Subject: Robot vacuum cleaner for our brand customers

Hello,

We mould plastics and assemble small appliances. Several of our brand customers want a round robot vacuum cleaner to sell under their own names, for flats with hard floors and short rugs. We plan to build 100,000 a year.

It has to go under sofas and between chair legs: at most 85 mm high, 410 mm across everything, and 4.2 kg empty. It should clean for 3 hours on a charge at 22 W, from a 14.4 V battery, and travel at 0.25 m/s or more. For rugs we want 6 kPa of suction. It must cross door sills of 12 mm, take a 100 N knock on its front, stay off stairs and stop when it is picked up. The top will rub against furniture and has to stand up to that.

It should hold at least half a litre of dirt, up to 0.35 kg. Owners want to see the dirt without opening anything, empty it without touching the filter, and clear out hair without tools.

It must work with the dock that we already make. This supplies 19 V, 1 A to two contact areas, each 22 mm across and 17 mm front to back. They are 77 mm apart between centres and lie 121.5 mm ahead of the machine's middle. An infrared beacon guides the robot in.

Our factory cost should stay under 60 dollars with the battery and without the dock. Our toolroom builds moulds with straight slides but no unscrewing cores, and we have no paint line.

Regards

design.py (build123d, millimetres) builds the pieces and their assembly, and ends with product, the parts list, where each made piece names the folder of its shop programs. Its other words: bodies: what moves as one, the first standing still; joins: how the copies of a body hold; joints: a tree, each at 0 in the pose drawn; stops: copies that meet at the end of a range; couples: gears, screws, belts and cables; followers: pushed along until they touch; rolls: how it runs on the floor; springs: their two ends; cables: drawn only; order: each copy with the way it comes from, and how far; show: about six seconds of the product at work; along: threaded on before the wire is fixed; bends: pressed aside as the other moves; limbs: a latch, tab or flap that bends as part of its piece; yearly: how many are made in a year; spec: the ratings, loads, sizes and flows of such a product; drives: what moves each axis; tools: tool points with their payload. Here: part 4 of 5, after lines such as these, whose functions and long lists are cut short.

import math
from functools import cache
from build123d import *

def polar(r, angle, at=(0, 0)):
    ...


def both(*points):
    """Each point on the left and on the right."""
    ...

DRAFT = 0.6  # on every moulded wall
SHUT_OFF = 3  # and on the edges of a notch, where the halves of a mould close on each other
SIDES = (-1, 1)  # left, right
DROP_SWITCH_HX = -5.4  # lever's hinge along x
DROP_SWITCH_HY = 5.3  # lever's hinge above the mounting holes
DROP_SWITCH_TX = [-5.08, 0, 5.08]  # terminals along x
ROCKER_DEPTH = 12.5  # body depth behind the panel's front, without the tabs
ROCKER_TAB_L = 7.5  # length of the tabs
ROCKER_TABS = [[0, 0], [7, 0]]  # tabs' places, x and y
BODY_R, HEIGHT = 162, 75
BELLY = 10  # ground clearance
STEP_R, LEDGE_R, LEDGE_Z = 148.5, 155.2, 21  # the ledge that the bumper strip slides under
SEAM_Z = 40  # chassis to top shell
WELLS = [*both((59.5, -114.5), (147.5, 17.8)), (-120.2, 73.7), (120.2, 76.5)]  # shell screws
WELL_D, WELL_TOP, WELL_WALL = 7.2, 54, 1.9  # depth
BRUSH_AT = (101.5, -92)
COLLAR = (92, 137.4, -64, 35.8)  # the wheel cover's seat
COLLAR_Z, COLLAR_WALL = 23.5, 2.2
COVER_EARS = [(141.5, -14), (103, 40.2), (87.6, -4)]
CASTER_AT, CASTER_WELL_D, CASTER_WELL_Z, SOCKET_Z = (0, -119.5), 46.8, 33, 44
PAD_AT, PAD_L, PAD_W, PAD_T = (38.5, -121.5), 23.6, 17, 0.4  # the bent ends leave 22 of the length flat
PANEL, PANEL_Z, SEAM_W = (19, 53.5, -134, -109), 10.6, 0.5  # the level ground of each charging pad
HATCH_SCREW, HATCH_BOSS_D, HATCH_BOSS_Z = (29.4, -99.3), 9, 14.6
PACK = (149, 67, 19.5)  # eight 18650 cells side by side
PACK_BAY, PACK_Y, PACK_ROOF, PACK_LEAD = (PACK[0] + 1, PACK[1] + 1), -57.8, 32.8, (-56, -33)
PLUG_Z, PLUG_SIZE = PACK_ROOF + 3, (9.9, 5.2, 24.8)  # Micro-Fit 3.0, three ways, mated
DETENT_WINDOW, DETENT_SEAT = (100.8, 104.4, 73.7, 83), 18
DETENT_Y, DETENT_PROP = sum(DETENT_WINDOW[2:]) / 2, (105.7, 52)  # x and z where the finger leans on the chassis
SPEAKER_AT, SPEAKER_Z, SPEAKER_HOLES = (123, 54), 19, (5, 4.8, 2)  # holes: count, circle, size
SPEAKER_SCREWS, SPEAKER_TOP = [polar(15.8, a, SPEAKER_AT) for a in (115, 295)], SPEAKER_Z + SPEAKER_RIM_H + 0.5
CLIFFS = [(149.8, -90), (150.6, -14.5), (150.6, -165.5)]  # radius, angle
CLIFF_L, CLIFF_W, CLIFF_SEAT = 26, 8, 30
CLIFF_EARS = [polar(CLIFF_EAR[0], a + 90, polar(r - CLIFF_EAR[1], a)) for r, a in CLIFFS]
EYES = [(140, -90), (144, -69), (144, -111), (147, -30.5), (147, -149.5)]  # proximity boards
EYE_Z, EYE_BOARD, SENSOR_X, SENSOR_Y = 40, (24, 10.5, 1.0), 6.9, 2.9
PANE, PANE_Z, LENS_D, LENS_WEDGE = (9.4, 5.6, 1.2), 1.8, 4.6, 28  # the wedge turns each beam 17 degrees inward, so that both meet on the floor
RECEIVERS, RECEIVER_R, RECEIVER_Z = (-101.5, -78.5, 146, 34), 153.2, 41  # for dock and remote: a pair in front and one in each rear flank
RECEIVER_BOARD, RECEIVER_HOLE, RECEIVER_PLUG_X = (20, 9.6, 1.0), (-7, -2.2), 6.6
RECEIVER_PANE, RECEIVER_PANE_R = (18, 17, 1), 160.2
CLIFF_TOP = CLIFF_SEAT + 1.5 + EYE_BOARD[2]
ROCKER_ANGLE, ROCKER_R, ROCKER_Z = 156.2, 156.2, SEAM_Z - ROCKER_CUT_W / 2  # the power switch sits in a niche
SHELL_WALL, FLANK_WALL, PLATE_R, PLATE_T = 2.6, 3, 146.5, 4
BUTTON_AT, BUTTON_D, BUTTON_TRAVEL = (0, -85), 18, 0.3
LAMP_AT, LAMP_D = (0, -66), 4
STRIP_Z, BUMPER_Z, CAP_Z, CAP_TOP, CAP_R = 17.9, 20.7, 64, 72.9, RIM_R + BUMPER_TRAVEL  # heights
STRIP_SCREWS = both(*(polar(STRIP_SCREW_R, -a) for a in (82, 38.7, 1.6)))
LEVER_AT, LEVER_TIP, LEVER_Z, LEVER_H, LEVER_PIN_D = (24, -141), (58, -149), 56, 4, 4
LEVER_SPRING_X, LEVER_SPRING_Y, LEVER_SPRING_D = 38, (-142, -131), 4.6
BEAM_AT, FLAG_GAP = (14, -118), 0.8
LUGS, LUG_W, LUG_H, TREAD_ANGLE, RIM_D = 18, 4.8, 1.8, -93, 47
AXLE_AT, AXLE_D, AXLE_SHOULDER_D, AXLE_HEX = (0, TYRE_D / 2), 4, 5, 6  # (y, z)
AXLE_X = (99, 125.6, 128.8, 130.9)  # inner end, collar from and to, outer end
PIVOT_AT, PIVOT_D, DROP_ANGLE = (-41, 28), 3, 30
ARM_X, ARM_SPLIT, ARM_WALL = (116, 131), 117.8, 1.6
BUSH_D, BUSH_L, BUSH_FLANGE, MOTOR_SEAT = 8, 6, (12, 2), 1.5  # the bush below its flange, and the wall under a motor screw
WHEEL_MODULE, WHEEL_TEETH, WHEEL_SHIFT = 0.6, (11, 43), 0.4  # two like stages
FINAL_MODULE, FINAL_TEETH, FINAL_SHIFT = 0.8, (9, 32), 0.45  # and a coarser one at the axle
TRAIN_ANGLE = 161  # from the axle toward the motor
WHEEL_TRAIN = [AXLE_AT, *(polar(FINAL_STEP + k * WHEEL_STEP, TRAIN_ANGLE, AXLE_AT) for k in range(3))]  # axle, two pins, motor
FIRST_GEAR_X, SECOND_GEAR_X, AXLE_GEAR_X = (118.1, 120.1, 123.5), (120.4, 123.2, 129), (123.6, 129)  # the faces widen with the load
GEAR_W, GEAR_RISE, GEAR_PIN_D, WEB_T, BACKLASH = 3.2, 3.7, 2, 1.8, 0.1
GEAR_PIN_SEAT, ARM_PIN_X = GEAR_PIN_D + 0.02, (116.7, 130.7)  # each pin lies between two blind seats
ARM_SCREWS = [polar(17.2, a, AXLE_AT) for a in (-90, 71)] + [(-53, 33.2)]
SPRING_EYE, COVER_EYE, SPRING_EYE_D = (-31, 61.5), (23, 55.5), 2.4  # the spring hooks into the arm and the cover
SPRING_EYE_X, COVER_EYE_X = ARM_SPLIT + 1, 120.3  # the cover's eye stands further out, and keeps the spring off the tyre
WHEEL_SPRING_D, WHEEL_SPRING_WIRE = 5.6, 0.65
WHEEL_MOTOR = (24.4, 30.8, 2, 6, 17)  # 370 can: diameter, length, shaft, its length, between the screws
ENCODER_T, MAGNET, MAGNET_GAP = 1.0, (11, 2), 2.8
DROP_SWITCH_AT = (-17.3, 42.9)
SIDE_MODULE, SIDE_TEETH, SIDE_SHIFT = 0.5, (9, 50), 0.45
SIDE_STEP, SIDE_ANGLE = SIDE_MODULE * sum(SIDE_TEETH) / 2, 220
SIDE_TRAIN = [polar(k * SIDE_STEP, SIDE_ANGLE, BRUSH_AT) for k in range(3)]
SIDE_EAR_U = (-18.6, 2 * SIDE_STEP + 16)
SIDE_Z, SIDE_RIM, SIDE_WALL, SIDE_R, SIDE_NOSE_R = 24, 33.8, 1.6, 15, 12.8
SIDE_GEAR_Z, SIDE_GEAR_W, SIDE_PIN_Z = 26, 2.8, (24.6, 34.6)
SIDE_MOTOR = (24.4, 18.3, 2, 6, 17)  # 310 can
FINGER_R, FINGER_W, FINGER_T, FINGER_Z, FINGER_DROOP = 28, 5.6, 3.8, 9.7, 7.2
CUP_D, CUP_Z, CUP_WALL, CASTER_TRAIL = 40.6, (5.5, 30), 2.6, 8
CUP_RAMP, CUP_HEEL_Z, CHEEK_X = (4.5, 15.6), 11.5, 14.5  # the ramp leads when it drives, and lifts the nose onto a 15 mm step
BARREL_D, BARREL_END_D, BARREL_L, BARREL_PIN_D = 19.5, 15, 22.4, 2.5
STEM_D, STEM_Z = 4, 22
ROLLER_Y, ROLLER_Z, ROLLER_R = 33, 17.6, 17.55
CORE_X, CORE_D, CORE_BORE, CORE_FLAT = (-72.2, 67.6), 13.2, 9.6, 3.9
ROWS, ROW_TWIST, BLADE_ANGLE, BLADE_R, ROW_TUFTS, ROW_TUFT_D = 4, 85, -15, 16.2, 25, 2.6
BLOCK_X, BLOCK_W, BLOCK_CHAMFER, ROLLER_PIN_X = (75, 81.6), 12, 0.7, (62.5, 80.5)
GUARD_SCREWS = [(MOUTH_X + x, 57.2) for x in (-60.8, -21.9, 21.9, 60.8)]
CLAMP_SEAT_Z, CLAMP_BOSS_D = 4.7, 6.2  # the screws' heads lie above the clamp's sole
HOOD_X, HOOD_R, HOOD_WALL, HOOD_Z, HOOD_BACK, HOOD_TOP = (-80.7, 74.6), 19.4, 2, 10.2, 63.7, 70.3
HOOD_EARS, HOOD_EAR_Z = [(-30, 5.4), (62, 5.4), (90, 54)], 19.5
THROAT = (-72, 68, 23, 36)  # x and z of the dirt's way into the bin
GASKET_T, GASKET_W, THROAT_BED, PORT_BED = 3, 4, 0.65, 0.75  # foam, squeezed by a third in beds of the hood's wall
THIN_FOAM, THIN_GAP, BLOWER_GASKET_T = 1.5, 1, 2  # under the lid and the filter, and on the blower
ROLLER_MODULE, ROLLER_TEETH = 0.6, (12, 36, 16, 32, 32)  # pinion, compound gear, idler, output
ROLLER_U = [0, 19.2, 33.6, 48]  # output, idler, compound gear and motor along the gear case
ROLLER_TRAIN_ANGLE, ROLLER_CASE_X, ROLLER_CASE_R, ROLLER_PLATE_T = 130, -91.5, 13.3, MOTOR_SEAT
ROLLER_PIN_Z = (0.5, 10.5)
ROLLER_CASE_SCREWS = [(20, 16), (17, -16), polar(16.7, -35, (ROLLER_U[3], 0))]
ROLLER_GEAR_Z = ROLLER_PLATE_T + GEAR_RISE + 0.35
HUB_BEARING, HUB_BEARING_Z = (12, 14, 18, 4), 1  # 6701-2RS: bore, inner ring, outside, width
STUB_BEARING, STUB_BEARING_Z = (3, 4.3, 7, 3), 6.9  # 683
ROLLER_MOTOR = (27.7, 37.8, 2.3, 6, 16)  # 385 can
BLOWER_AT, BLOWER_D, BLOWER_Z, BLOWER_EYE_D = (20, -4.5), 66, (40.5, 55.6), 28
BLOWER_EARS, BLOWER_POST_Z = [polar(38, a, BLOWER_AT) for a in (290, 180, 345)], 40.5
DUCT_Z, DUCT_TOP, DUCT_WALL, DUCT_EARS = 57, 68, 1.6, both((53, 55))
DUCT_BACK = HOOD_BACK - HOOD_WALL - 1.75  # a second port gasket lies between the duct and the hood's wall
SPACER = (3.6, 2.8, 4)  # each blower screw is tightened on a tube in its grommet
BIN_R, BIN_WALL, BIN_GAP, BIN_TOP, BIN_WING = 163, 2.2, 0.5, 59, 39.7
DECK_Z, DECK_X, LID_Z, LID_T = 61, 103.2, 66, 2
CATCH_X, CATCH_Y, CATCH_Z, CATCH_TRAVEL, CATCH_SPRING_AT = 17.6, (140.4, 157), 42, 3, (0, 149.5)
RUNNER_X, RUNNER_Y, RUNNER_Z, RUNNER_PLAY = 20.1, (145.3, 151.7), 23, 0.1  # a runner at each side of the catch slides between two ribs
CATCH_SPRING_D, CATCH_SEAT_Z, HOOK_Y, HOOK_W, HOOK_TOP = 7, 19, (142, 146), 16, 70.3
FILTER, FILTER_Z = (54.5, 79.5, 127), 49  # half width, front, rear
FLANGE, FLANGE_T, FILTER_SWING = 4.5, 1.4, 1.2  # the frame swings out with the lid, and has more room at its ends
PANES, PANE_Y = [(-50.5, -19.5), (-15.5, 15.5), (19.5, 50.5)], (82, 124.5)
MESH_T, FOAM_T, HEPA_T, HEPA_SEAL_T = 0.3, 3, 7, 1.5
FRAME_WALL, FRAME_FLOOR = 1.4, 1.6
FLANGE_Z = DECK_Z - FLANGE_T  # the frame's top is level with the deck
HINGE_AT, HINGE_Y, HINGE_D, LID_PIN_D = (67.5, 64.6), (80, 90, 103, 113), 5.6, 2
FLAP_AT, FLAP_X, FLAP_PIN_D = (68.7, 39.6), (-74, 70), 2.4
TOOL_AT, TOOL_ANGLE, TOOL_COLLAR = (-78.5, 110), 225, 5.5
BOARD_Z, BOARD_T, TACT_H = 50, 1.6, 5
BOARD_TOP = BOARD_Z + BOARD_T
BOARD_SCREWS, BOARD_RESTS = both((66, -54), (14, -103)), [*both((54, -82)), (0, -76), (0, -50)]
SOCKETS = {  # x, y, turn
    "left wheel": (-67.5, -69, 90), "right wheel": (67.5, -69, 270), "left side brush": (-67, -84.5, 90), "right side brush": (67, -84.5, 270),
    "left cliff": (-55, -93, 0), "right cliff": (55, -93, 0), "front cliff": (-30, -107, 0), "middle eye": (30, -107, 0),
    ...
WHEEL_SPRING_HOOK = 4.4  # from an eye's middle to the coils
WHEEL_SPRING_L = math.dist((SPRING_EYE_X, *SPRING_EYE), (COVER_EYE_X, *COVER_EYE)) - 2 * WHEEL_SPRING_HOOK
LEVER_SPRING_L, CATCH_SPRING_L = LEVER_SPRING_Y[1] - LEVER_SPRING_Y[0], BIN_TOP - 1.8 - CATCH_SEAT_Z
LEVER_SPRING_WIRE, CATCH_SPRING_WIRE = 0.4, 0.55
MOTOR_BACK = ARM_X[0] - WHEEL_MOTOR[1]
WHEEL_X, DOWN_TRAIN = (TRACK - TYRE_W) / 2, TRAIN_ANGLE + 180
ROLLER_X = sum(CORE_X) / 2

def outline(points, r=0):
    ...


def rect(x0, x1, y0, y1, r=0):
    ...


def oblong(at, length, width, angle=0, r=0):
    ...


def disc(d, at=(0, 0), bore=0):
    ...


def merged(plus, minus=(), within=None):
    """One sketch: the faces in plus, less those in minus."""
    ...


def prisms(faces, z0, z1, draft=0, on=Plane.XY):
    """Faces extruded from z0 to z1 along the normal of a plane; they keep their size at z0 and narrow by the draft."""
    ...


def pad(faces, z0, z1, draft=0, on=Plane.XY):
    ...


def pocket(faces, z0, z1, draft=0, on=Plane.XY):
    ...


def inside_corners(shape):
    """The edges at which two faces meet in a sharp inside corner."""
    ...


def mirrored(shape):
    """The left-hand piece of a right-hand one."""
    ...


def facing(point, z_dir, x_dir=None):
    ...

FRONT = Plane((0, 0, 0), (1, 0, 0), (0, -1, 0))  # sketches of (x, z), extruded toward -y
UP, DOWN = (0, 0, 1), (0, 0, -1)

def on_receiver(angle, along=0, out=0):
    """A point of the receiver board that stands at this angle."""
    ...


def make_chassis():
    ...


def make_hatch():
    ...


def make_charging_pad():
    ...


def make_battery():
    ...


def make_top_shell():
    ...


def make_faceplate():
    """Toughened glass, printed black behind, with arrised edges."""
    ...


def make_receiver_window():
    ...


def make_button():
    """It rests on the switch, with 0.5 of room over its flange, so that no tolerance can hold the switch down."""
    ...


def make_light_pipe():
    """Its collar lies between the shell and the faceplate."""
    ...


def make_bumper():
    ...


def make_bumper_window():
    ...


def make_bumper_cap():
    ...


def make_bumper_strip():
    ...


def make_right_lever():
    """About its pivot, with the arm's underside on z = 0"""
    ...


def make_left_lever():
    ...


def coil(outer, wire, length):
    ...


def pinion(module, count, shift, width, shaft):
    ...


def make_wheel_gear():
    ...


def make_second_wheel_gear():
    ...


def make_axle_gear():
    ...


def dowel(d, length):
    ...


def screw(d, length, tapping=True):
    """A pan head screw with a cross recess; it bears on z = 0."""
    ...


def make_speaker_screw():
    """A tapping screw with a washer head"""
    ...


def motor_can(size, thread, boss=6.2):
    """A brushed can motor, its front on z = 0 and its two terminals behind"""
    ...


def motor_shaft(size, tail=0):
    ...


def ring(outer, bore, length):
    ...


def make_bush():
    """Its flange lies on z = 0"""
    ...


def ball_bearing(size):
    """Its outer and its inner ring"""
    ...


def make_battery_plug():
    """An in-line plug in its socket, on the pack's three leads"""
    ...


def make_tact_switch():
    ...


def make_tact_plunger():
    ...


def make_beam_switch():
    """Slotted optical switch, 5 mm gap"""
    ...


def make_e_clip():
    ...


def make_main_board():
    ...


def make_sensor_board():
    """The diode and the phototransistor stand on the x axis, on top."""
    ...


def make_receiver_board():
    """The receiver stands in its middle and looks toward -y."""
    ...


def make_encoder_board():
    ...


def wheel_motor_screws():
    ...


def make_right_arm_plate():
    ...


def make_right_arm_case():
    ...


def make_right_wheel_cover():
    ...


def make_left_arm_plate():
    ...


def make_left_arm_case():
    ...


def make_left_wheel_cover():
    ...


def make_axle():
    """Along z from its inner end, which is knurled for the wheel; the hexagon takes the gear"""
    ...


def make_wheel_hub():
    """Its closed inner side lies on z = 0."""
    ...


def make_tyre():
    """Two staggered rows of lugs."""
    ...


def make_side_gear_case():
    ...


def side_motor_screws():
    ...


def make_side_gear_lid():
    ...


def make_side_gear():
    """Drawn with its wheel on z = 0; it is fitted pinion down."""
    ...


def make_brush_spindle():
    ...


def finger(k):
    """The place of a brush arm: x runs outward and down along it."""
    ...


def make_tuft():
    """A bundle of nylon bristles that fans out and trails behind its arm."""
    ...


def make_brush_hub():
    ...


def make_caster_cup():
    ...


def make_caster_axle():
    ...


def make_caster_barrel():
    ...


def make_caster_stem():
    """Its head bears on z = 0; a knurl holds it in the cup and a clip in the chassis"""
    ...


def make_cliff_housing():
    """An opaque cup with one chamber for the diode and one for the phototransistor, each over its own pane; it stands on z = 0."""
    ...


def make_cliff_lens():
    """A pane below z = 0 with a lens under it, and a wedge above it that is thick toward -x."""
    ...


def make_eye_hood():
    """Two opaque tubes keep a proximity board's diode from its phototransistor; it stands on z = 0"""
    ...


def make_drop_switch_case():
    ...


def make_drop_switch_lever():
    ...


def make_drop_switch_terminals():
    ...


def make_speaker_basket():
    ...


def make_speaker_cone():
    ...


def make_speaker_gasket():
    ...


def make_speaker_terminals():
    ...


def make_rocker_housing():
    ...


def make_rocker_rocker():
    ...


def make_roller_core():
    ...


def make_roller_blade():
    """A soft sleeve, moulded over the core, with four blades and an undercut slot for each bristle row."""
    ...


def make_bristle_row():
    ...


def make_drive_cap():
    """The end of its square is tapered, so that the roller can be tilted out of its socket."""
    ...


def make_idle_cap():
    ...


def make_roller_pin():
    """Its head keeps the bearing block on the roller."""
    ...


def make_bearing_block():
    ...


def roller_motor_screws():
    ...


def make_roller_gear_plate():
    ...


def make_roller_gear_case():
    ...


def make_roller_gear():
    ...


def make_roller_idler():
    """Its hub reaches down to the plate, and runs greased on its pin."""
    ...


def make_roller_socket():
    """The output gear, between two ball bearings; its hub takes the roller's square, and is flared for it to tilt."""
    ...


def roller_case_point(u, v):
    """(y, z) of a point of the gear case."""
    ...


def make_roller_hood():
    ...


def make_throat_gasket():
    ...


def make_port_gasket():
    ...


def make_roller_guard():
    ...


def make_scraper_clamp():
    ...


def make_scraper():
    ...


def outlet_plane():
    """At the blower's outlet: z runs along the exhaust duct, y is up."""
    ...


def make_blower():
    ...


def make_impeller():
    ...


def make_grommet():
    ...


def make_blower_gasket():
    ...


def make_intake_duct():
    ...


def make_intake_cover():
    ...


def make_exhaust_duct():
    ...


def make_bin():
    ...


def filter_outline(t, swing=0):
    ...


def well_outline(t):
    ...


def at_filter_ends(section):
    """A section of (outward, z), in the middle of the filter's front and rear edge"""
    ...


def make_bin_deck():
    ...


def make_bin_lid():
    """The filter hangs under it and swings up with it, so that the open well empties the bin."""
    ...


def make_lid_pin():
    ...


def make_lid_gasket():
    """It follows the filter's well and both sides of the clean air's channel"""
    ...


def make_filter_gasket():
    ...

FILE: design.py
def make_filter_frame():
    """Two tabs on its flange click onto the lid; with the lid open it is pulled off by the flange."""
    top = DECK_Z - FILTER_Z
    with BuildPart() as frame:
        pad(filter_outline(0), 0, top, -DRAFT)
        pad(well_outline(FLANGE), top - FLANGE_T, top)
        fillet(inside_corners(frame), FRAME_WALL / 2)
        add(at_filter_ends([(2.4, top), (2.35, top + 4.7), (1.35, top + 4.7), (0.8, top + 3.9), (0.8, top + 3.7), (1.3, top + 3.3), (1.3, top)]))
        pocket(filter_outline(-FRAME_WALL), FRAME_FLOOR, top, -DRAFT)
        pocket([rect(a, b, *PANE_Y, 1.5) for a, b in PANES], 0, 2)
    return frame.part


def filter_layer(thickness):
    with BuildPart() as layer:
        pad(filter_outline(-FRAME_WALL - 0.1), 0, thickness)
    return layer.part


def make_filter_mesh():
    return filter_layer(MESH_T)


def make_filter_foam():
    return filter_layer(FOAM_T)


def make_hepa_filter():
    half, y0, y1 = FILTER
    edge = half - FRAME_WALL - THIN_GAP
    with BuildPart() as cartridge:
        pad(filter_outline(edge - half), 0, HEPA_T)
        pocket([outline([(x - 1.3, HEPA_T), (x, 1), (x + 1.3, HEPA_T)]) for x in range(-48, 49, 4)], -y0 - 5, 5 - y1, on=FRONT)
        tab = outline([(edge - u, HEPA_T + z) for u, z in ((0.5, 0), (0.5, 1.3), (16, 2.3), (16, 2), (0.8, 1), (0.8, 0))])
        pad(tab, 7 - (y0 + y1) / 2, -7 - (y0 + y1) / 2, on=FRONT)  # a cloth tab to pull it out by
    return cartridge.part


def make_hepa_seal():
    """The foam band round the cartridge, which the frame squeezes by a third"""
    edge = -FRAME_WALL - THIN_GAP
    with BuildPart() as band:
        pad(merged([filter_outline(edge + HEPA_SEAL_T)], [filter_outline(edge)]), 0.5, HEPA_T - 0.5)
    return band.part


def behind_catch(z):
    """The room above the thumb's ledge, from z up; it lies a little way into the catch's back."""
    with BuildPart() as room:
        pad(rect(-BODY_R, BODY_R, CATCH_Y[1] - 0.2, 2 * BODY_R), z, 2 * HEIGHT, -DRAFT)
        add(prisms(rect(-15, 15, 0, 2 * BODY_R), z, 2 * HEIGHT, -SHUT_OFF), mode=Mode.INTERSECT)
    return room.solids()


def make_bin_catch():
    """Its two runners reach far down their guides, so that neither the gaskets nor the thumb can cock it."""
    y0, y1 = CATCH_Y
    with BuildPart() as catch:
        pad(rect(-CATCH_X, CATCH_X, y0, y1, 2), BIN_TOP, CATCH_Z, DRAFT)
        add(behind_catch(CATCH_Z), mode=Mode.SUBTRACT)
        pad([rect(s * (CATCH_X - 0.8), s * RUNNER_X, *RUNNER_Y) for s in SIDES], BIN_TOP, RUNNER_Z, DRAFT)
        pad(rect(-15, 15, y1 - 1, BIN_R - 0.8, 0.8), CATCH_Z, CATCH_Z + 2.4)  # the thumb's ledge
        pocket(rect(1.25 - CATCH_X, CATCH_X - 1.25, y0 + 1.6, y1 - 1.6, 1), CATCH_Z, BIN_TOP - 1.8, DRAFT)
        pad(disc(4.4, CATCH_SPRING_AT), BIN_TOP - 1, CATCH_Z - 6, DRAFT)
        hook = outline([(HOOK_Y[0], BIN_TOP - 1), (HOOK_Y[1], BIN_TOP - 1), (HOOK_Y[1] - 0.13, HOOK_TOP), (HOOK_Y[1] - 0.9, HOOK_TOP), (HOOK_Y[0] + 0.1, HOOK_TOP - 2.8)])
        with BuildPart(mode=Mode.PRIVATE) as blade:
            pad(hook, -HOOK_W / 2, HOOK_W / 2, on=Plane.YZ)
            add(prisms(rect(-HOOK_W / 2, HOOK_W / 2, y0, y1), BIN_TOP - 1, HEIGHT, DRAFT), mode=Mode.INTERSECT)
        add(blade.part)
    return catch.part


def make_bin_flap():
    """About its hinge, hanging down"""
    x0, x1 = FLAP_X
    with BuildPart() as flap:
        pad(rect(x0, x1, THROAT[2] - 1.5 - FLAP_AT[1], 0, 1), 0, 1.2, on=FRONT)
        pad(disc(FLAP_PIN_D), x0 - 2.8, x1 + 2.8, on=Plane.YZ)
    return flap.part


def make_cleaning_tool():
    """A comb for cutting hair from the roller, parked on the bin's deck."""
    with BuildPart() as tool:  # its blade and bristles are moulded teeth
        pad(merged([rect(-9, 10, -7, 8, 2), rect(5, 29, -4, 4, 3)], [oblong((-9, y), 5, 1.2) for y in (-4, -1.5, 2.5, 5)]), 0, 2.5)
        pad(oblong((0, 0), 8.6, 7.6, -TOOL_ANGLE, 1), 2.5, TOOL_COLLAR, DRAFT)
        pocket(oblong((0, 0), 6.2, 5.1, -TOOL_ANGLE), 0, TOOL_COLLAR, -DRAFT)
    return tool.part


@cache
def make_right_detent():
    """A spring finger: its foot fills a window in the belly, its nose clicks into the edge of the bin's deck."""
    x0, x1, y0, y1 = DETENT_WINDOW
    y, nose, back = DETENT_Y, DECK_X - 0.65, x1 + 0.9
    with BuildPart() as finger:
        pad(rect(x0 - 0.025, x1 + 0.025, y0 - 0.025, y1 + 0.025), BELLY + 0.4, DETENT_SEAT, -DRAFT)
        pocket(outline([(x0 - 1, y0 - 1), (x1 + 1, y0 - 1), (x1 + 1, y0 + 6), (x0 - 1, y0)]), BELLY, BELLY + 1.2)
        pad(rect(back - 3.6, back, y0 - 1, y1 + 1), DETENT_SEAT, DETENT_SEAT + 1.5)
        pad(rect(back - 1.5, back, y - 3, y + 3), DETENT_SEAT, DECK_Z)
        pad(rect(back - 1, DETENT_PROP[0] - 0.05, y - 3, y + 3), DETENT_PROP[1] - 2, DETENT_PROP[1])
        pad(outline([(back - 1, y - 3), (DECK_X + 0.1, y - 3), (nose, y), (DECK_X + 0.1, y + 3), (back - 1, y + 3)]), BIN_TOP + 0.1, DECK_Z)
    return finger.part


def make_left_detent():
    return mirrored(make_right_detent())


# ---------------------------------------------------------------- places


def crosswise(s, x, at, angle=0, way=1):
    """On an axis across the robot, x out from the middle on side s; the piece's z points outward, or inward for way = -1."""
    return facing((s * x, *at), (s * way, 0, 0), (0, *polar(1, angle)))

def upright(at, z, angle=0):
    return Location((*at[:2], z), angle)


def inverted(at, z, angle=0):
    return facing((*at[:2], z), DOWN, (*polar(1, angle), 0))


def side_frame(s):
    return upright((s * BRUSH_AT[0], BRUSH_AT[1]), 0, SIDE_ANGLE if s > 0 else 180 - SIDE_ANGLE)


def eye_frame(r, angle):
    """On the back of a proximity board, z looking out."""
    return facing((*polar(r - EYE_BOARD[2] / 2, angle), EYE_Z + SENSOR_Y), (*polar(1, angle), 0), (*polar(1, angle + 90), 0))


def cliff_frame(r, angle):
    return upright(polar(r, angle), LEDGE_Z, angle + 90)


def pane_frame(angle):
    """On the drafted bed of a receiver's window."""
    return facing((*polar(RECEIVER_PANE_R, angle), SEAM_Z + 0.05), (*polar(1, angle), -math.tan(math.radians(DRAFT))), (*polar(1, angle + 90), 0))


def roller_frame(x, angle, way=1):
    return facing((x, ROLLER_Y, ROLLER_Z), (way, 0, 0), (0, *polar(1, angle)))


def row_angle(k):
    return BLADE_ANGLE - 90 + ROW_TWIST / 2 + 360 / ROWS * k


def wheel_spring_ends(s):
    return [(s * SPRING_EYE_X, *SPRING_EYE), (s * COVER_EYE_X, *COVER_EYE)]


def wheel_spring_frame(s):
    start, end = map(Vector, wheel_spring_ends(s))
    return facing(start + (end - start).normalized() * WHEEL_SPRING_HOOK, end - start)


def lever_spring_ends(s):
    return [(s * LEVER_SPRING_X, y, LEVER_Z + LEVER_H / 2) for y in LEVER_SPRING_Y]


def make_wheel_spring():
    return coil(WHEEL_SPRING_D, WHEEL_SPRING_WIRE, WHEEL_SPRING_L)


def make_lever_spring():
    return coil(LEVER_SPRING_D, LEVER_SPRING_WIRE, LEVER_SPRING_L)


def make_catch_spring():
    return coil(CATCH_SPRING_D, CATCH_SPRING_WIRE, CATCH_SPRING_L)


if __name__ == "__main__":
    here = Location()
    drive = roller_frame(HOOD_X[0], ROLLER_TRAIN_ANGLE, -1)
    caster = upright(CASTER_AT, 0)
    barrel_at = (CASTER_AT[1] - CASTER_TRAIL, BARREL_D / 2)
    speaker = inverted(SPEAKER_AT, SPEAKER_Z, 115)
    rocker = facing((*polar(ROCKER_R - 0.08, ROCKER_ANGLE), ROCKER_Z), (*polar(1, ROCKER_ANGLE), 0), (*polar(1, ROCKER_ANGLE + 90), 0))
    drop_switches = [facing((x, *DROP_SWITCH_AT), (1, 0, 0), UP) for x in (-COLLAR[0] - 0.2, COLLAR[0] - 5.6)]
    sensor_board, cliff_housing, grommet, pad_sheet, beam_switch = make_sensor_board(), make_cliff_housing(), make_grommet(), make_charging_pad(), make_beam_switch()
    wheel_motor, wheel_rotor, wheel_pinion = motor_can(WHEEL_MOTOR, 2.5), motor_shaft(WHEEL_MOTOR, MAGNET_GAP + MAGNET[1]), pinion(WHEEL_MODULE, WHEEL_TEETH[0], WHEEL_SHIFT, 3.6, WHEEL_MOTOR[2])
    side_motor, side_rotor, side_pinion = motor_can(SIDE_MOTOR, 2), motor_shaft(SIDE_MOTOR), pinion(SIDE_MODULE, SIDE_TEETH[0], SIDE_SHIFT, 3.6, SIDE_MOTOR[2])
    axle, axle_gear, wheel_hub, tyre, encoder, magnet, bush = make_axle(), make_axle_gear(), make_wheel_hub(), make_tyre(), make_encoder_board(), ring(MAGNET[0], WHEEL_MOTOR[2] - 0.03, MAGNET[1]), make_bush()
    port_gasket, spacer = make_port_gasket(), ring(SPACER[0], SPACER[1], SPACER[2])
    side_case, side_lid, side_gear, spindle, brush_hub = make_side_gear_case(), make_side_gear_lid(), make_side_gear(), make_brush_spindle(), make_brush_hub()
    drop_switch, drop_lever, drop_terminals, wheel_spring, lever_spring = make_drop_switch_case(), make_drop_switch_lever(), make_drop_switch_terminals(), make_wheel_spring(), make_lever_spring()
    arm_pin, short_pin, pivot_pin = dowel(GEAR_PIN_D, 14), dowel(GEAR_PIN_D, 10), dowel(PIVOT_D, 45)
    wheel_gear, second_wheel_gear, (socket_bearing, socket_ring), (stub_bearing, stub_ring) = make_wheel_gear(), make_second_wheel_gear(), ball_bearing(HUB_BEARING), ball_bearing(STUB_BEARING)
    cliff_lens, eye_hood, receiver_board, receiver_window = make_cliff_lens(), make_eye_hood(), make_receiver_board(), make_receiver_window()
    hepa = upright((0, 0), FILTER_Z + FRAME_FLOOR + MESH_T + FOAM_T)
    assembly = Compound(children=[
        here * make_chassis(),  # Chassis-1
        here * make_top_shell(),  # Top shell-1
        upright((0, 0), HEIGHT - PLATE_T) * make_faceplate(),  # Faceplate-1
        upright(BUTTON_AT, 0) * make_button(),  # Start button-1
        upright(LAMP_AT, 0) * make_light_pipe(),  # Light pipe-1
        *[pane_frame(a) * receiver_window for a in RECEIVERS[2:]],  # Receiver window
        *[inverted(p, WELL_TOP) * screw(2.9, 13) for p in WELLS],  # Shell screw
        here * make_hatch(),  # Battery hatch-1
        *[inverted(p, HATCH_BOSS_Z - 1.8) * screw(2.9, 9.5) for p in both(HATCH_SCREW)],  # Hatch screw
        upright((0, PACK_Y), PACK_ROOF - PACK[2]) * make_battery(),  # Battery-1
        upright(PACK_LEAD, PLUG_Z) * make_battery_plug(),  # Battery plug-1
        *[upright(p, PANEL_Z - PAD_T) * pad_sheet for p in both(PAD_AT)],  # Charging pad

        here * make_bumper(),  # Bumper-1
        here * make_bumper_cap(),  # Bumper cap-1
        here * make_bumper_window(),  # Bumper window-1
        here * make_bumper_strip(),  # Bumper strip-1
        *[inverted(p, BUMPER_Z - 1.2) * screw(2.2, 9.5) for p in STRIP_SCREWS],  # Strip screw
        upright(both(LEVER_AT)[0], LEVER_Z) * make_left_lever(),  # Left bumper lever-1
        upright(LEVER_AT, LEVER_Z) * make_right_lever(),  # Right bumper lever-1
        *[facing(lever_spring_ends(s)[0], (0, 1, 0)) * lever_spring for s in SIDES],  # Lever spring

        here * make_left_wheel_cover(),  # Left wheel cover-1
        here * make_right_wheel_cover(),  # Right wheel cover-1
        *[upright(p, COLLAR_Z + 2) * screw(2.6, 9.5) for p in both(*COVER_EARS)],  # Cover screw
        here * make_left_arm_plate(),  # Left arm plate-1
        here * make_right_arm_plate(),  # Right arm plate-1
        here * make_left_arm_case(),  # Left arm case-1
        here * make_right_arm_case(),  # Right arm case-1
        *[crosswise(s, ARM_X[0], p, way=-1) * screw(2.2, 9.5) for p in ARM_SCREWS for s in SIDES],  # Arm screw
        *[crosswise(s, COLLAR[0] + 0.2, PIVOT_AT) * pivot_pin for s in SIDES],  # Pivot pin
        *[wheel_spring_frame(s) * wheel_spring for s in SIDES],  # Wheel spring
        *[place * drop_switch for place in drop_switches],  # Drop switch
        *[place * drop_lever for place in drop_switches],  # Drop switch lever
        *[place * drop_terminals for place in drop_switches],  # Drop switch terminals
        *[crosswise(s, ARM_X[0], WHEEL_TRAIN[3], TRAIN_ANGLE + 90) * wheel_motor for s in SIDES],  # Wheel motor
        *[crosswise(s, ARM_X[0], WHEEL_TRAIN[3]) * wheel_rotor for s in SIDES],  # Wheel motor shaft
        *[crosswise(s, ARM_X[0] + MOTOR_SEAT, p) * screw(2.5, 4, False) for p in wheel_motor_screws() for s in SIDES],  # Wheel motor screw
        *[crosswise(s, ARM_SPLIT + 0.3, WHEEL_TRAIN[3], DOWN_TRAIN) * wheel_pinion for s in SIDES],  # Wheel pinion
        *[crosswise(s, MOTOR_BACK, WHEEL_TRAIN[3], TRAIN_ANGLE + 90 * s, -1) * encoder for s in SIDES],  # Encoder board
        *[crosswise(s, MOTOR_BACK - MAGNET_GAP, WHEEL_TRAIN[3], way=-1) * magnet for s in SIDES],  # Encoder magnet
        *[crosswise(s, ARM_PIN_X[0], WHEEL_TRAIN[k]) * arm_pin for k in (2, 1) for s in SIDES],  # Wheel gear pin
        *[crosswise(s, FIRST_GEAR_X[0], WHEEL_TRAIN[2], DOWN_TRAIN) * wheel_gear for s in SIDES],  # Wheel gear
        *[crosswise(s, SECOND_GEAR_X[0], WHEEL_TRAIN[1], DOWN_TRAIN) * second_wheel_gear for s in SIDES],  # Second wheel gear
        *[crosswise(s, AXLE_GEAR_X[0], AXLE_AT, DOWN_TRAIN) * axle_gear for s in SIDES],  # Axle gear
        *[crosswise(s, AXLE_X[0], AXLE_AT, DOWN_TRAIN) * axle for s in SIDES],  # Axle
        *[crosswise(s, ARM_SPLIT, AXLE_AT) * bush for s in SIDES],  # Axle bush
        *[crosswise(s, WHEEL_X, AXLE_AT, TREAD_ANGLE) * wheel_hub for s in SIDES],  # Wheel hub
        *[crosswise(s, WHEEL_X, AXLE_AT, TREAD_ANGLE) * tyre for s in SIDES],  # Tyre

        *[side_frame(s) * side_case for s in SIDES],  # Side gear case
        *[side_frame(s) * side_lid for s in SIDES],  # Side gear lid
        *[side_frame(s) * upright((u, 0), SIDE_RIM + SIDE_WALL) * screw(2.6, 9.5) for u in SIDE_EAR_U for s in SIDES],  # Side gearbox screw
        *[side_frame(s) * inverted((2 * SIDE_STEP, 0), SIDE_RIM + SIDE_WALL, 90) * side_motor for s in SIDES],  # Side motor
        *[side_frame(s) * inverted((2 * SIDE_STEP, 0), SIDE_RIM + SIDE_WALL) * side_rotor for s in SIDES],  # Side motor shaft
        *[side_frame(s) * inverted(p, SIDE_RIM) * screw(2, 4, False) for p in side_motor_screws() for s in SIDES],  # Side motor screw
        *[side_frame(s) * inverted((2 * SIDE_STEP, 0), SIDE_RIM - 0.8, 180) * side_pinion for s in SIDES],  # Side pinion
        *[side_frame(s) * upright((SIDE_STEP, 0), SIDE_PIN_Z[0]) * short_pin for s in SIDES],  # Side gear pin
        *[side_frame(s) * inverted((SIDE_STEP, 0), SIDE_GEAR_Z + 2 * SIDE_GEAR_W + 0.7, 180) * side_gear for s in SIDES],  # Side gear
        *[side_frame(s) * spindle for s in SIDES],  # Brush spindle
        *[side_frame(s) * Rot(0, 0, 180) * brush_hub for s in SIDES],  # Brush hub
        *[side_frame(s) * Rot(0, 0, 180) * finger(k) * Rot(90 - 90 * s, 0, 0) * make_tuft() for k in range(3) for s in SIDES],  # Tuft

        caster * make_caster_cup(),  # Caster cup-1
        upright(CASTER_AT, STEM_Z) * make_caster_stem(),  # Caster stem-1
        upright(CASTER_AT, SOCKET_Z + 0.15) * make_e_clip(),  # Caster clip-1
        crosswise(1, 0, barrel_at) * make_caster_barrel(),  # Caster roller-1
        crosswise(1, CHEEK_X + 0.05, barrel_at, way=-1) * make_caster_axle(),  # Caster axle-1

        here * make_roller_hood(),  # Roller hood-1
        *[upright(p, HOOD_EAR_Z + 2) * screw(2.6, 8) for p in HOOD_EARS],  # Hood screw
        drive * make_roller_gear_plate(),  # Roller gear plate-1
        drive * make_roller_gear_case(),  # Roller gear case-1
        *[drive * upright(p, HOOD_X[0] - ROLLER_CASE_X - 2.6) * screw(2.6, 16) for p in ROLLER_CASE_SCREWS[:2]],  # Roller drive screw
        drive * inverted(ROLLER_CASE_SCREWS[2], 0) * screw(2.6, 8),  # Roller case screw-1
        drive * upright((ROLLER_U[3], 0), 0, 90) * motor_can(ROLLER_MOTOR, 2.5, 10),  # Roller motor-1
        drive * upright((ROLLER_U[3], 0), 0) * motor_shaft(ROLLER_MOTOR),  # Roller motor shaft-1
        *[drive * upright(p, ROLLER_PLATE_T) * screw(2.5, 4, False) for p in roller_motor_screws()],  # Roller motor screw
        drive * upright((ROLLER_U[3], 0), ROLLER_PLATE_T + 0.2, 180) * pinion(ROLLER_MODULE, ROLLER_TEETH[0], 0, 3.6, ROLLER_MOTOR[2]),  # Roller pinion-1
        *[drive * upright((u, 0), ROLLER_PIN_Z[0]) * short_pin for u in ROLLER_U[1:3]],  # Roller gear pin
        drive * upright((ROLLER_U[2], 0), ROLLER_PLATE_T + 0.3, 180) * make_roller_gear(),  # Roller gear-1
        drive * upright((ROLLER_U[1], 0), ROLLER_GEAR_Z) * make_roller_idler(),  # Roller idler-1
        drive * make_roller_socket(),  # Roller socket-1
        drive * upright((0, 0), HUB_BEARING_Z) * socket_bearing,  # Socket bearing-1
        drive * upright((0, 0), HUB_BEARING_Z) * socket_ring,  # Socket bearing inner ring-1
        drive * upright((0, 0), STUB_BEARING_Z) * stub_bearing,  # Stub bearing-1
        drive * upright((0, 0), STUB_BEARING_Z) * stub_ring,  # Stub bearing inner ring-1
        roller_frame(ROLLER_X, ROLLER_TRAIN_ANGLE) * make_roller_core(),  # Roller core-1
        roller_frame(CORE_X[0], ROLLER_TRAIN_ANGLE, -1) * make_drive_cap(),  # Drive cap-1
        roller_frame(CORE_X[1], ROLLER_TRAIN_ANGLE) * make_idle_cap(),  # Idle cap-1
        roller_frame(ROLLER_PIN_X[1], 0, -1) * make_roller_pin(),  # Roller pin-1
        roller_frame(BLOCK_X[0], 0) * make_bearing_block(),  # Bearing block-1
        roller_frame(ROLLER_X, row_angle(0.5)) * make_roller_blade(),  # Roller blade-1
        *[roller_frame(ROLLER_X, row_angle(k + 0.5)) * make_bristle_row() for k in range(ROWS)],  # Bristle row
        here * make_roller_guard(),  # Roller guard-1
        here * make_scraper(),  # Scraper-1
        here * make_scraper_clamp(),  # Scraper clamp-1
        *[inverted(p, CLAMP_SEAT_Z) * screw(2.2, 9.5) for p in GUARD_SCREWS],  # Guard screw
        Pos(0, HOOD_BACK - THROAT_BED + GASKET_T) * FRONT.location * make_throat_gasket(),  # Throat gasket-1
        *[Pos(0, y) * FRONT.location * port_gasket for y in (HOOD_BACK - PORT_BED + GASKET_T, DUCT_BACK + 2)],  # Port gasket

        here * make_blower(),  # Blower-1
        upright(BLOWER_AT, 0) * make_impeller(),  # Blower impeller-1
        *[upright(p, BLOWER_POST_Z) * grommet for p in BLOWER_EARS],  # Blower grommet
        *[upright(p, BLOWER_POST_Z) * spacer for p in BLOWER_EARS],  # Blower spacer
        *[upright(p, BLOWER_POST_Z + SPACER[2]) * screw(2.6, 9.5) for p in BLOWER_EARS],  # Blower screw
        upright(BLOWER_AT, BLOWER_Z[1]) * make_blower_gasket(),  # Blower gasket-1
        here * make_intake_duct(),  # Intake duct-1
        here * make_intake_cover(),  # Intake cover-1
        *[upright(p, DUCT_Z + DUCT_WALL) * screw(2.6, 8) for p in DUCT_EARS],  # Duct screw
        outlet_plane().location * make_exhaust_duct(),  # Exhaust duct-1

        here * make_bin(),  # Bin-1
        here * make_bin_deck(),  # Bin deck-1
        here * make_bin_lid(),  # Bin lid-1
        facing((HINGE_AT[0], HINGE_Y[0] - 0.2, HINGE_AT[1]), (0, 1, 0)) * make_lid_pin(),  # Lid pin-1
        upright((0, 0), LID_Z - THIN_FOAM) * make_lid_gasket(),  # Lid gasket-1
        upright((0, 0), FLANGE_Z - THIN_FOAM) * make_filter_gasket(),  # Filter gasket-1
        upright((0, 0), FILTER_Z) * make_filter_frame(),  # Filter frame-1
        upright((0, 0), FILTER_Z + FRAME_FLOOR) * make_filter_mesh(),  # Filter mesh-1
        upright((0, 0), FILTER_Z + FRAME_FLOOR + MESH_T) * make_filter_foam(),  # Filter foam-1
        hepa * make_hepa_filter(),  # HEPA filter-1
        hepa * make_hepa_seal(),  # HEPA seal-1
        here * make_bin_catch(),  # Bin catch-1
        upright(CATCH_SPRING_AT, CATCH_SEAT_Z) * make_catch_spring(),  # Catch spring-1
        Pos(0, *FLAP_AT) * make_bin_flap(),  # Bin flap-1
        upright(TOOL_AT, DECK_Z, TOOL_ANGLE) * make_cleaning_tool(),  # Cleaning tool-1
        here * make_left_detent(),  # Left bin detent-1
        here * make_right_detent(),  # Right bin detent-1

        upright((0, 0), BOARD_Z) * make_main_board(),  # Main board-1
        *[upright(p, BOARD_TOP) * screw(2.6, 8) for p in BOARD_SCREWS],  # Board screw
        upright(BUTTON_AT, BOARD_TOP) * make_tact_switch(),  # Start switch-1
        upright(BUTTON_AT, BOARD_TOP) * make_tact_plunger(),  # Start switch plunger-1
        *[upright(p, BOARD_TOP) * beam_switch for p in both(BEAM_AT)],  # Beam switch
        *[cliff_frame(*cliff) * cliff_housing for cliff in CLIFFS],  # Cliff housing
        *[cliff_frame(*cliff) * upright((s * SENSOR_X, 0), PANE_Z, 90 - 90 * s) * cliff_lens for cliff in CLIFFS for s in SIDES],  # Cliff lens
        *[inverted(polar(r, a), CLIFF_TOP, a + 90) * sensor_board for r, a in CLIFFS],  # Sensor board
        *[eye_frame(*eye) * sensor_board for eye in EYES],  # Sensor board
        *[upright(polar(r, a), CLIFF_TOP) * screw(2.2, 6.5) for r, a in CLIFFS],  # Cliff screw
        *[upright(p, CLIFF_SEAT + 1.5) * screw(2.2, 6.5) for p in CLIFF_EARS],  # Cliff screw
        *[eye_frame(*eye) * upright((0, 0), EYE_BOARD[2]) * eye_hood for eye in EYES],  # Eye hood
        *[eye_frame(*eye) * inverted((0, 0), 0) * screw(2.2, 6.5) for eye in EYES],  # Eye screw
        *[upright(on_receiver(a), RECEIVER_Z, a + 90) * receiver_board for a in RECEIVERS],  # Receiver board
        *[upright(on_receiver(a, *RECEIVER_HOLE), RECEIVER_Z + RECEIVER_BOARD[2]) * screw(2.2, 6.5) for a in RECEIVERS],  # Receiver screw
        speaker * make_speaker_basket(),  # Speaker-1
        speaker * make_speaker_cone(),  # Speaker cone-1
        speaker * make_speaker_gasket(),  # Speaker gasket-1
        speaker * make_speaker_terminals(),  # Speaker terminals-1
        *[upright(p, SPEAKER_TOP) * make_speaker_screw() for p in SPEAKER_SCREWS],  # Speaker screw
        rocker * make_rocker_housing(),  # Power switch-1
        rocker * make_rocker_rocker(),  # Power rocker-1
    ])


# ---------------------------------------------------------------- the product


def made(material, finish, *names, **more):
    return {name: {"folder": name.lower().replace(" ", "_"), "material": material, "finish": finish, **more} for name in names}


def bought(what, *names, **more):
    return {name: {"bought": what, **more} for name in names}


def motor(name, what, size, thread, pitch, grams):
    holes = [{"male": False, "d": thread, "pitch": pitch, "from": [x, 0, 0], "to": [x, 0, -3]} for x, _ in both((size[4] / 2, 0))]
    return {**bought(what, name, material="steel", finish="zinc steel", grams=grams, threads=holes), **bought(what, f"{name} shaft", material="steel", finish="steel", grams=round(size[2] ** 2 * (size[1] + size[3]) / 160, 1))}


def copies(name, count, first=1, step=1):
    return [f"{name}-{first + k * step}" for k in range(count)]


def put(names, way=None, travel=80, **more):
    return {"put": [names] if isinstance(names, str) else names, **({"from": list(way), "travel": travel} if way else {}), **more}


def group(name, *steps):
    return {"group": name, "steps": list(steps)}


def hinge(name, on, moves, at, axis, **more):
    return {"name": name, "type": "hinge", "on": on, "moves": moves, "at": list(at), "axis": list(axis), **more}


def slide(name, on, moves, at, axis, travel, **more):
    return {"name": name, "type": "slide", "on": on, "moves": moves, "at": list(at), "axis": list(axis), "range": [0, travel], **more}


def mesh(follows, drive, ratio, follower, driver):
    return {"follows": follows, "drive": drive, "ratio": -ratio, "between": [follower, driver]}


def loom(d, colour, *points):
    """A cable through points on the frame; a fourth entry names another body."""
    spots = [Vector(p[:3]) for p in points]
    ways = [(spots[min(k + 1, len(spots) - 1)] - p).normalized() + (p - spots[k - 1]).normalized() if 0 < k < len(spots) - 1 else spots[k + 1] - p if k == 0 else p - spots[k - 1] for k, p in enumerate(spots)]
    return {"d": d, "finish": f"{colour} plastic", "through": [[p[3] if len(p) > 3 else "frame", [round(v, 1) for v in p[:3]], [round(v, 2) for v in w.normalized()]] for p, w in zip(points, ways)]}


def twin(d, colours, ends, *points):
    """A lead and its return side by side through the points, each going on to its own end."""
    leads = []
    for s in SIDES:
        run = []
        for k, p in enumerate(points):
            chords = (Vector(points[min(k + n, len(points) - 1)][:2]) - Vector(points[max(k - n, 0)][:2]) for n in range(1, len(points)))
            across = Vector(UP).cross(next(chord for chord in chords if chord.length > 2)).normalized() * s * (d / 2 + 0.1)
            run.append((p[0] + across.X, p[1] + across.Y, *p[2:]))
        leads.append(run)
    gap = lambda pairing: sum(math.dist(run[-1][:3], end[0][:3]) for run, end in zip(leads, pairing))
    return [loom(d, colour, *run, *end) for colour, run, end in zip(colours.split(), leads, min(ends, ends[::-1], key=gap))]


def plug(name):
    return [(*SOCKETS[name][:2], BOARD_TOP + z) for z in (0.8, 7)]


X, Y = (1, 0, 0), (0, 1, 0)
AHEAD, LEFT = (0, -1, 0), (-1, 0, 0)

def one_side(s):
    """Bodies, joints and steps of the wheel module, side brush and bumper lever on one side."""
    n, side = (1, "left") if s < 0 else (2, "right")
    out, inward = (s, 0, 0), (-s, 0, 0)
    c = lambda name, k=0: f"{name}-{n + 2 * k}"
    own = lambda name: f"{side.title()} {name}-1"
    each = lambda name, count: copies(name, count, n, 2)
    arm, wheel, brush, lever, switch = (f"{side} {name}" for name in ("arm", "wheel", "side brush", "bumper lever", "drop switch"))
    first, second, rotor, side_gear, side_rotor = (f"{side} {name}" for name in ("first gear", "second gear", "wheel rotor", "side gear", "side rotor"))
    gear_at = lambda k: (s * sum(ARM_X) / 2, *WHEEL_TRAIN[k])
    side_at = lambda k: (s * SIDE_TRAIN[k][0], SIDE_TRAIN[k][1], SIDE_GEAR_Z + 2)
    stage, final_stage, side_stage = (large / small for small, large in (WHEEL_TEETH, FINAL_TEETH, SIDE_TEETH))
    encoder_plug = [[(s * x, *polar(8.6, TRAIN_ANGLE - 180 + 6 * k, WHEEL_TRAIN[3]), arm) for x in (75, MOTOR_BACK - 0.5)] for k in SIDES]
    drop_tabs = [[(s * x, DROP_SWITCH_AT[0] + 3.6, DROP_SWITCH_AT[1] + z) for x in (83, 89)] for z in DROP_SWITCH_TX[:2]]
    inner_tab, outer_tab = (polar(SIDE_MOTOR[0] / 2 - 3.2, SIDE_ANGLE + 90 * k, SIDE_TRAIN[2]) for k in SIDES)
    side_leads = [(*inner_tab, 60), (*inner_tab, 55)], [(*polar(6, SIDE_ANGLE - 90, outer_tab), 55.5), (*outer_tab, 55)]  # the outer one comes in level, under the shell's skirt
    side_tabs = [[(s * x, y, z) for x, y, z in lead] for lead in side_leads]
    behind = lambda r, a, z, along=0: (s * polar(along, a + 90, polar(r, a))[0], polar(along, a + 90, polar(r, a))[1], z)
    eye_plug = lambda eye: [[behind(EYES[eye][0] - back, EYES[eye][1], 48, 0.7 * k) for back in (6, 0)] for k in SIDES]
    receiver_plug = lambda k: [[(*on_receiver(RECEIVERS[k], RECEIVER_PLUG_X, 0.7 * j), RECEIVER_Z + z) for z in (8, 1.5)] for j in SIDES]
    return {
        "bodies": {
            arm: [own("arm plate"), own("arm case"), *each("Arm screw", 3), c("Wheel motor"), *each("Wheel motor screw", 2), c("Encoder board"), *each("Wheel gear pin", 2), c("Axle bush")],
            wheel: [c("Axle"), c("Axle gear"), c("Wheel hub"), c("Tyre")], first: [c("Wheel gear")], second: [c("Second wheel gear")],
            rotor: [c("Wheel motor shaft"), c("Wheel pinion"), c("Encoder magnet")], switch: [c("Drop switch lever")],
            brush: [c("Brush spindle"), c("Brush hub"), *each("Tuft", 3)], side_gear: [c("Side gear")], side_rotor: [c("Side motor shaft"), c("Side pinion")],
            lever: [own("bumper lever")],
        },
        "joins": [
            [c("Pivot pin"), own("wheel cover"), "press"], [c("Drop switch"), own("wheel cover"), "press"],
            [c("Axle bush"), own("arm plate"), "press"], [c("Encoder board"), c("Wheel motor"), "solder"],
            [c("Wheel pinion"), c("Wheel motor shaft"), "press"], [c("Encoder magnet"), c("Wheel motor shaft"), "press"],
            [c("Axle gear"), c("Axle"), "press"], [c("Wheel hub"), c("Axle"), "press"], [c("Side pinion"), c("Side motor shaft"), "press"],
            [c("Tyre"), c("Wheel hub"), "press"],  # stretched over the rim and its ribs
            [c("Brush hub"), c("Brush spindle"), "press"],  # pushed on and pulled off by hand
            *([c("Brush hub"), tuft, "overmould"] for tuft in each("Tuft", 3)),
            [c("Charging pad"), "Chassis-1", "stake"],  # two tabs are folded over the floor
            [own("bin detent"), "Chassis-1", "press"], [c("Beam switch"), "Main board-1", "solder"],
        ],
        "joints": [
            hinge(arm, "frame", arm, (s * ARM_X[0], *PIVOT_AT), LEFT, range=[0, DROP_ANGLE], lifted=True),
            hinge(wheel, arm, wheel, gear_at(0), X), hinge(second, arm, second, gear_at(1), X), hinge(first, arm, first, gear_at(2), X), hinge(rotor, arm, rotor, gear_at(3), X),
            hinge(switch, "frame", switch, (s * (COLLAR[0] - 2.7), DROP_SWITCH_AT[0] - DROP_SWITCH_HY, DROP_SWITCH_AT[1] + DROP_SWITCH_HX), LEFT, range=[0, 10.5]),
            hinge(brush, "frame", brush, side_at(0), UP), hinge(side_gear, "frame", side_gear, side_at(1), UP), hinge(side_rotor, "frame", side_rotor, side_at(2), UP),
            hinge(lever, "frame", lever, (s * LEVER_AT[0], LEVER_AT[1], LEVER_Z), (0, 0, s), range=[0, 7]),
        ],
        "stops": [{"joint": arm, "at": 0, "between": [own("arm case"), own("wheel cover")]}, {"joint": arm, "at": DROP_ANGLE, "between": [c("Wheel motor"), own("wheel cover")]}],
        "couples": [
            mesh(second, wheel, final_stage, c("Second wheel gear"), c("Axle gear")), mesh(first, second, stage, c("Wheel gear"), c("Second wheel gear")), mesh(rotor, first, stage, c("Wheel pinion"), c("Wheel gear")),
            mesh(side_gear, brush, side_stage, c("Side gear"), c("Brush spindle")), mesh(side_rotor, side_gear, side_stage, c("Side pinion"), c("Side gear")),
        ],
        "followers": [{"joint": lever, "between": [own("bumper lever"), "Bumper-1"], "toward": -1}, {"joint": switch, "between": [c("Drop switch lever"), c("Wheel motor")], "toward": -1}],
        "springs": [
            {"copy": c("Wheel spring"), "from": [arm, wheel_spring_ends(s)[0]], "to": ["frame", wheel_spring_ends(s)[1]]},
            {"copy": c("Lever spring"), "from": [lever, lever_spring_ends(s)[0]], "to": ["frame", lever_spring_ends(s)[1]]},
        ],
        "bends": [[own("bin detent"), "Bin deck-1"]],
        "drives": [
            {"joint": wheel, "by": [c("Wheel motor"), c("Wheel motor shaft")], "rated": 0.1, "peak": 0.6, "speed": 510},
            {"joint": brush, "by": [c("Side motor"), c("Side motor shaft")], "rated": 0.03, "peak": 0.08, "speed": 900},
        ],
        "cables": [
            *twin(1.4, "yellow brown", encoder_plug, *plug(wheel), (s * 70, -62, 66), (s * 73, -46, 62), (s * 69, -33, 53)),
            *twin(0.9, "green black", drop_tabs, *plug(wheel), (s * 66, -62, 66), (s * 65, -42, 62), (s * 65, -24, 47), (s * 75, -15, 40)),
            *twin(1.1, "red black", side_tabs, *plug(brush), (s * 72, -97, 65)),
            *twin(1.1, "white black", [[behind(CLIFFS[1][0] + 5, CLIFFS[1][1], z, 0.7 * k) for z in (40, 32)] for k in SIDES], *plug(f"{side} cliff"), (s * 64, -95, 66), (s * 100, -83, 60), (s * 136, -68, 58), (s * 146, -52, 52)),
            *twin(1.1, "orange black", eye_plug(3), *plug(f"far {side} eye"), (s * 52, -100, 65), (s * 92, -88, 63), (s * 108, -74, 53)),
            *twin(1.1, "orange black", eye_plug(1), *plug(f"{side} eye"), (s * 44, -118, 63), (s * 46.5, -123, 56)),
            *twin(1.1, "violet black", receiver_plug(n - 1), *plug(f"{side} receiver"), (s * 32, -119, 64.5), (s * 30.5, -134, 65), (s * 30.5, -144, 64), (on_receiver(RECEIVERS[n - 1], RECEIVER_PLUG_X)[0], -151, 57)),
            loom(1.2, "red" if s > 0 else "black", *plug("pads"), (s * 8, -108, 65), (s * 26, -113, 65), (s * 46, -121, 60), (s * 47, -123, 44), (s * 48, -121.5, 24), (s * 48, -121.5, 13.3)),
        ],
        "order": [
            group(f"{side} axle", put(c("Axle gear")), put(c("Axle"), out)),
            group(wheel, put(c("Wheel hub")), put(c("Tyre"), inward)),
            group(arm, put(own("arm plate")), put([c("Axle bush"), *each("Wheel gear pin", 2)], out), put([c("Wheel motor"), c("Wheel motor shaft")], inward), put(each("Wheel motor screw", 2), out),
                  put(c("Wheel pinion"), out), put(c("Encoder board"), inward), put(c("Encoder magnet"), inward), put(c("Wheel gear"), out), put(c("Second wheel gear"), out), put(f"@{side} axle", out),
                  put(own("arm case"), out), put(each("Arm screw", 3), inward), put(f"@{wheel}", inward), put(c("Wheel spring"), UP)),
            group(f"{side} wheel module", put(own("wheel cover")), put([c("Drop switch"), c("Drop switch lever"), c("Drop switch terminals")], inward), put(f"@{arm}", AHEAD, 120), put(c("Pivot pin"), out)),
            group(f"{side} side motor", put(c("Side gear lid")), put([c("Side motor"), c("Side motor shaft")], UP), put(each("Side motor screw", 2), DOWN), put(c("Side pinion"), DOWN)),
            group(f"{side} side gearbox", put(c("Side gear case")), put(c("Side gear pin"), UP), put(c("Brush spindle"), UP), put(c("Side gear"), UP), put(f"@{side} side motor", UP)),
            put(f"@{side} wheel module", UP), put(each("Cover screw", 3), UP), put(f"@{side} side gearbox", UP), put(each("Side gearbox screw", 2), UP),
            group(brush, put(c("Brush hub")), *(put(c("Tuft", k), (*polar(1, (SIDE_ANGLE if s > 0 else 180 - SIDE_ANGLE) + 180 + 120 * k), -math.tan(math.radians(FINGER_DROOP))), 30) for k in range(3))),
        ],
    }


left, right = one_side(-1), one_side(1)
sides = lambda key: [*left[key], *right[key]]
roller_at = lambda k: (ROLLER_CASE_X + 5, *roller_case_point(ROLLER_U[k], 0))
row_way = lambda k: (0, *polar(1, row_angle(k)))
roller_tabs = [[(HOOD_X[0] + ROLLER_MOTOR[1] + x, *roller_case_point(ROLLER_U[3], k * (ROLLER_MOTOR[0] / 2 - 3.2))) for x in (8, 2.5)] for k in SIDES]
rocker_tabs = [[(*polar(u, ROCKER_ANGLE + 90, polar(ROCKER_R - ROCKER_DEPTH - ROCKER_TAB_L - back, ROCKER_ANGLE)), ROCKER_Z) for back in (5, 0)] for u, _ in ROCKER_TABS]
speaker_tabs = [[(*polar(9, 205 + 8.6 * k, SPEAKER_AT), SPEAKER_Z + 3.8)] for k in SIDES]
side_plug = lambda name: [(SOCKETS[name][0], SOCKETS[name][1] + y, BOARD_TOP + 4) for y in (4, 16)]
pack_loop = [*side_plug("battery"), (-44, -33, 53), (-45, -23, 48), (-49, -16, 52), (-53, -17, 61), (-55.5, -25, 66), (-56, -31.3, 64.5), (*PACK_LEAD, PLUG_Z + PLUG_SIZE[2])]  # slack, to unplug the pack from below
rear_plug = lambda k: [[(*on_receiver(RECEIVERS[k], RECEIVER_PLUG_X, 0.7 * j), RECEIVER_Z + z) for z in (8, 1.5)] for j in SIDES]
BLACK, GREY, SMOKE = "#262626 plastic", "#77777a plastic", "#5a86b0 clear plastic"

product = {
    "name": "Robot vacuum cleaner",
    "yearly": 100000,
    "pieces": {
        **made("PC-ABS", BLACK, "Chassis", "Top shell", "Battery hatch", "Bumper", "Bumper cap", "Bumper strip"),
        **made("ABS", BLACK, "Wheel hub", "Roller hood", "Roller core", "Roller guard", "Scraper clamp", "Filter frame", "Bin flap", "Cleaning tool", "Cliff housing", "Eye hood"),
        **made("ABS", GREY, "Start button", "Intake duct", "Intake cover", "Exhaust duct"),
        **made("PC", "#111113 plastic", "Bumper window", "Receiver window"),
        **made("PC", "#55585c plastic", "Cliff lens"),  # dyed to pass infrared only, like the windows
        **made("PC", "clear", "Light pipe"),
        **made("PC", SMOKE, "Bin", "Bin deck", "Bin lid"),
        **made("PA6-GF30", BLACK, "Left wheel cover", "Right wheel cover", "Left arm plate", "Right arm plate", "Left arm case", "Right arm case", "Side gear case", "Side gear lid", "Roller gear plate", "Roller gear case"),
        **made("acetal (POM)", "white plastic", "Wheel gear", "Second wheel gear", "Axle gear", "Side gear", "Brush spindle", "Roller gear", "Roller idler", "Roller socket"),  # teeth and pins are greased
        **made("acetal (POM)", BLACK, "Left bumper lever", "Right bumper lever", "Caster cup", "Caster roller", "Drive cap", "Idle cap", "Bearing block", "Bin catch"),
        **made("acetal (POM)", "#39454f plastic", "Left bin detent", "Right bin detent", flexible=True),
        **made("TPE", GREY, "Tyre"),
        **made("TPE", "#58585a plastic", "Brush hub"),
        **made("TPE", "#3a3a3a rubber", "Roller blade"),
        **made("rubber NR", "#3a3a3a rubber", "Scraper"),
        **made("foam", "black foam", "Throat gasket", "Port gasket", "Blower gasket", "Lid gasket", "Filter gasket", "Filter foam"),
        **made("fabric", "#3c3c46 fabric", "Filter mesh"),
        **made("steel DC01", "nickel", "Charging pad", set=True),
        **made("cold-heading steel C10C", "zinc steel", "Axle", "Caster stem", "Caster axle", "Lid pin", "Roller pin"),
        **made("spring steel", "steel", "Wheel spring", "Lever spring", "Catch spring"),
        **made("FR4", "green", "Main board", "Encoder board", "Receiver board"),
        **made("FR4", "black", "Sensor board"),
        **motor("Wheel motor", "brushed DC motor 370, 12 V, 6000 rpm, 0.018 N m stall, with rear shaft", WHEEL_MOTOR, 2.5, 0.45, 51),
        **motor("Side motor", "brushed DC motor 310, 12 V, 5500 rpm, 0.005 N m stall", SIDE_MOTOR, 2, 0.4, 29),
        **motor("Roller motor", "brushed DC motor 385, 12 V, 9500 rpm, 0.05 N m stall", ROLLER_MOTOR, 2.5, 0.45, 75),
        **bought("brass pinion, module 0.6, 11 teeth, bore 2", "Wheel pinion", material="brass", finish="brass", grams=1),
        **bought("brass pinion, module 0.5, 9 teeth, bore 2", "Side pinion", material="brass", finish="brass", grams=0.5),
        **bought("brass pinion, module 0.6, 12 teeth, bore 2.3", "Roller pinion", material="brass", finish="brass", grams=1),
        **bought("brushless DC blower motor with impeller and driver, 14.4 V, 14 W at 18000 rpm, 28 W and 6 kPa at 29000 rpm", "Blower", material="PBT", finish="grey plastic", grams=95),
        **bought("brushless DC blower motor with impeller and driver, 14.4 V, 14 W at 18000 rpm, 28 W and 6 kPa at 29000 rpm", "Blower impeller", material="PBT", finish="black plastic", grams=15),
        **bought("rubber grommet for a 5 mm hole, 1.5 mm panel", "Blower grommet", material="rubber", finish="black rubber", grams=0.2),
        **bought("steel spacer tube 3.6 x 2.8 x 4", "Blower spacer", material="steel", finish="zinc steel", grams=0.13),
        **bought("lithium-ion battery pack 14.4 V 5200 mAh, 4S2P 18650, with protection board and thermistor", "Battery", material="cells in shrink film", finish="#3f7fd0 plastic", grams=400),
        **bought("Micro-Fit 3.0 in-line plug and socket, 3 ways, 8.5 A", "Battery plug", material="PA66", finish="black plastic", grams=2),
        **bought("toughened glass disc 291 x 4, printed black, with two holes", "Faceplate", material="glass", finish="#111113 plastic", grams=662),
        **bought("sealed ball bearing 6701-2RS, 12 x 18 x 4", "Socket bearing", material="bearing steel", finish="steel", grams=2.1),
        **bought("sealed ball bearing 6701-2RS, 12 x 18 x 4", "Socket bearing inner ring", material="bearing steel", finish="steel", grams=1),
        **bought("BEARING 683", "Stub bearing", "Stub bearing inner ring"),
        **bought("plastic-bonded ferrite ring magnet 11 x 2 x 2, 8 poles", "Encoder magnet", material="plastic-bonded ferrite", finish="dark grey", grams=0.7),
        **bought("sintered bronze bush 4 x 8 x 8, flange 12 x 2", "Axle bush", material="sintered bronze", finish="bronze", grams=2.8),
        **bought("nylon bristle bundle, 50 long", "Tuft", material="PA6", finish="#5a5a5c plastic", grams=0.5),
        **bought("nylon bristle strip, 25 tufts", "Bristle row", material="PA6", finish="#1c1c1c plastic", grams=1.3),
        **bought("pleated HEPA filter 104 x 43 x 7, with foam edge and pull tab", "HEPA filter", material="filter paper", finish="white", grams=10),
        **bought("pleated HEPA filter 104 x 43 x 7, with foam edge and pull tab", "HEPA seal", material="foam", finish="black foam", grams=0.3),
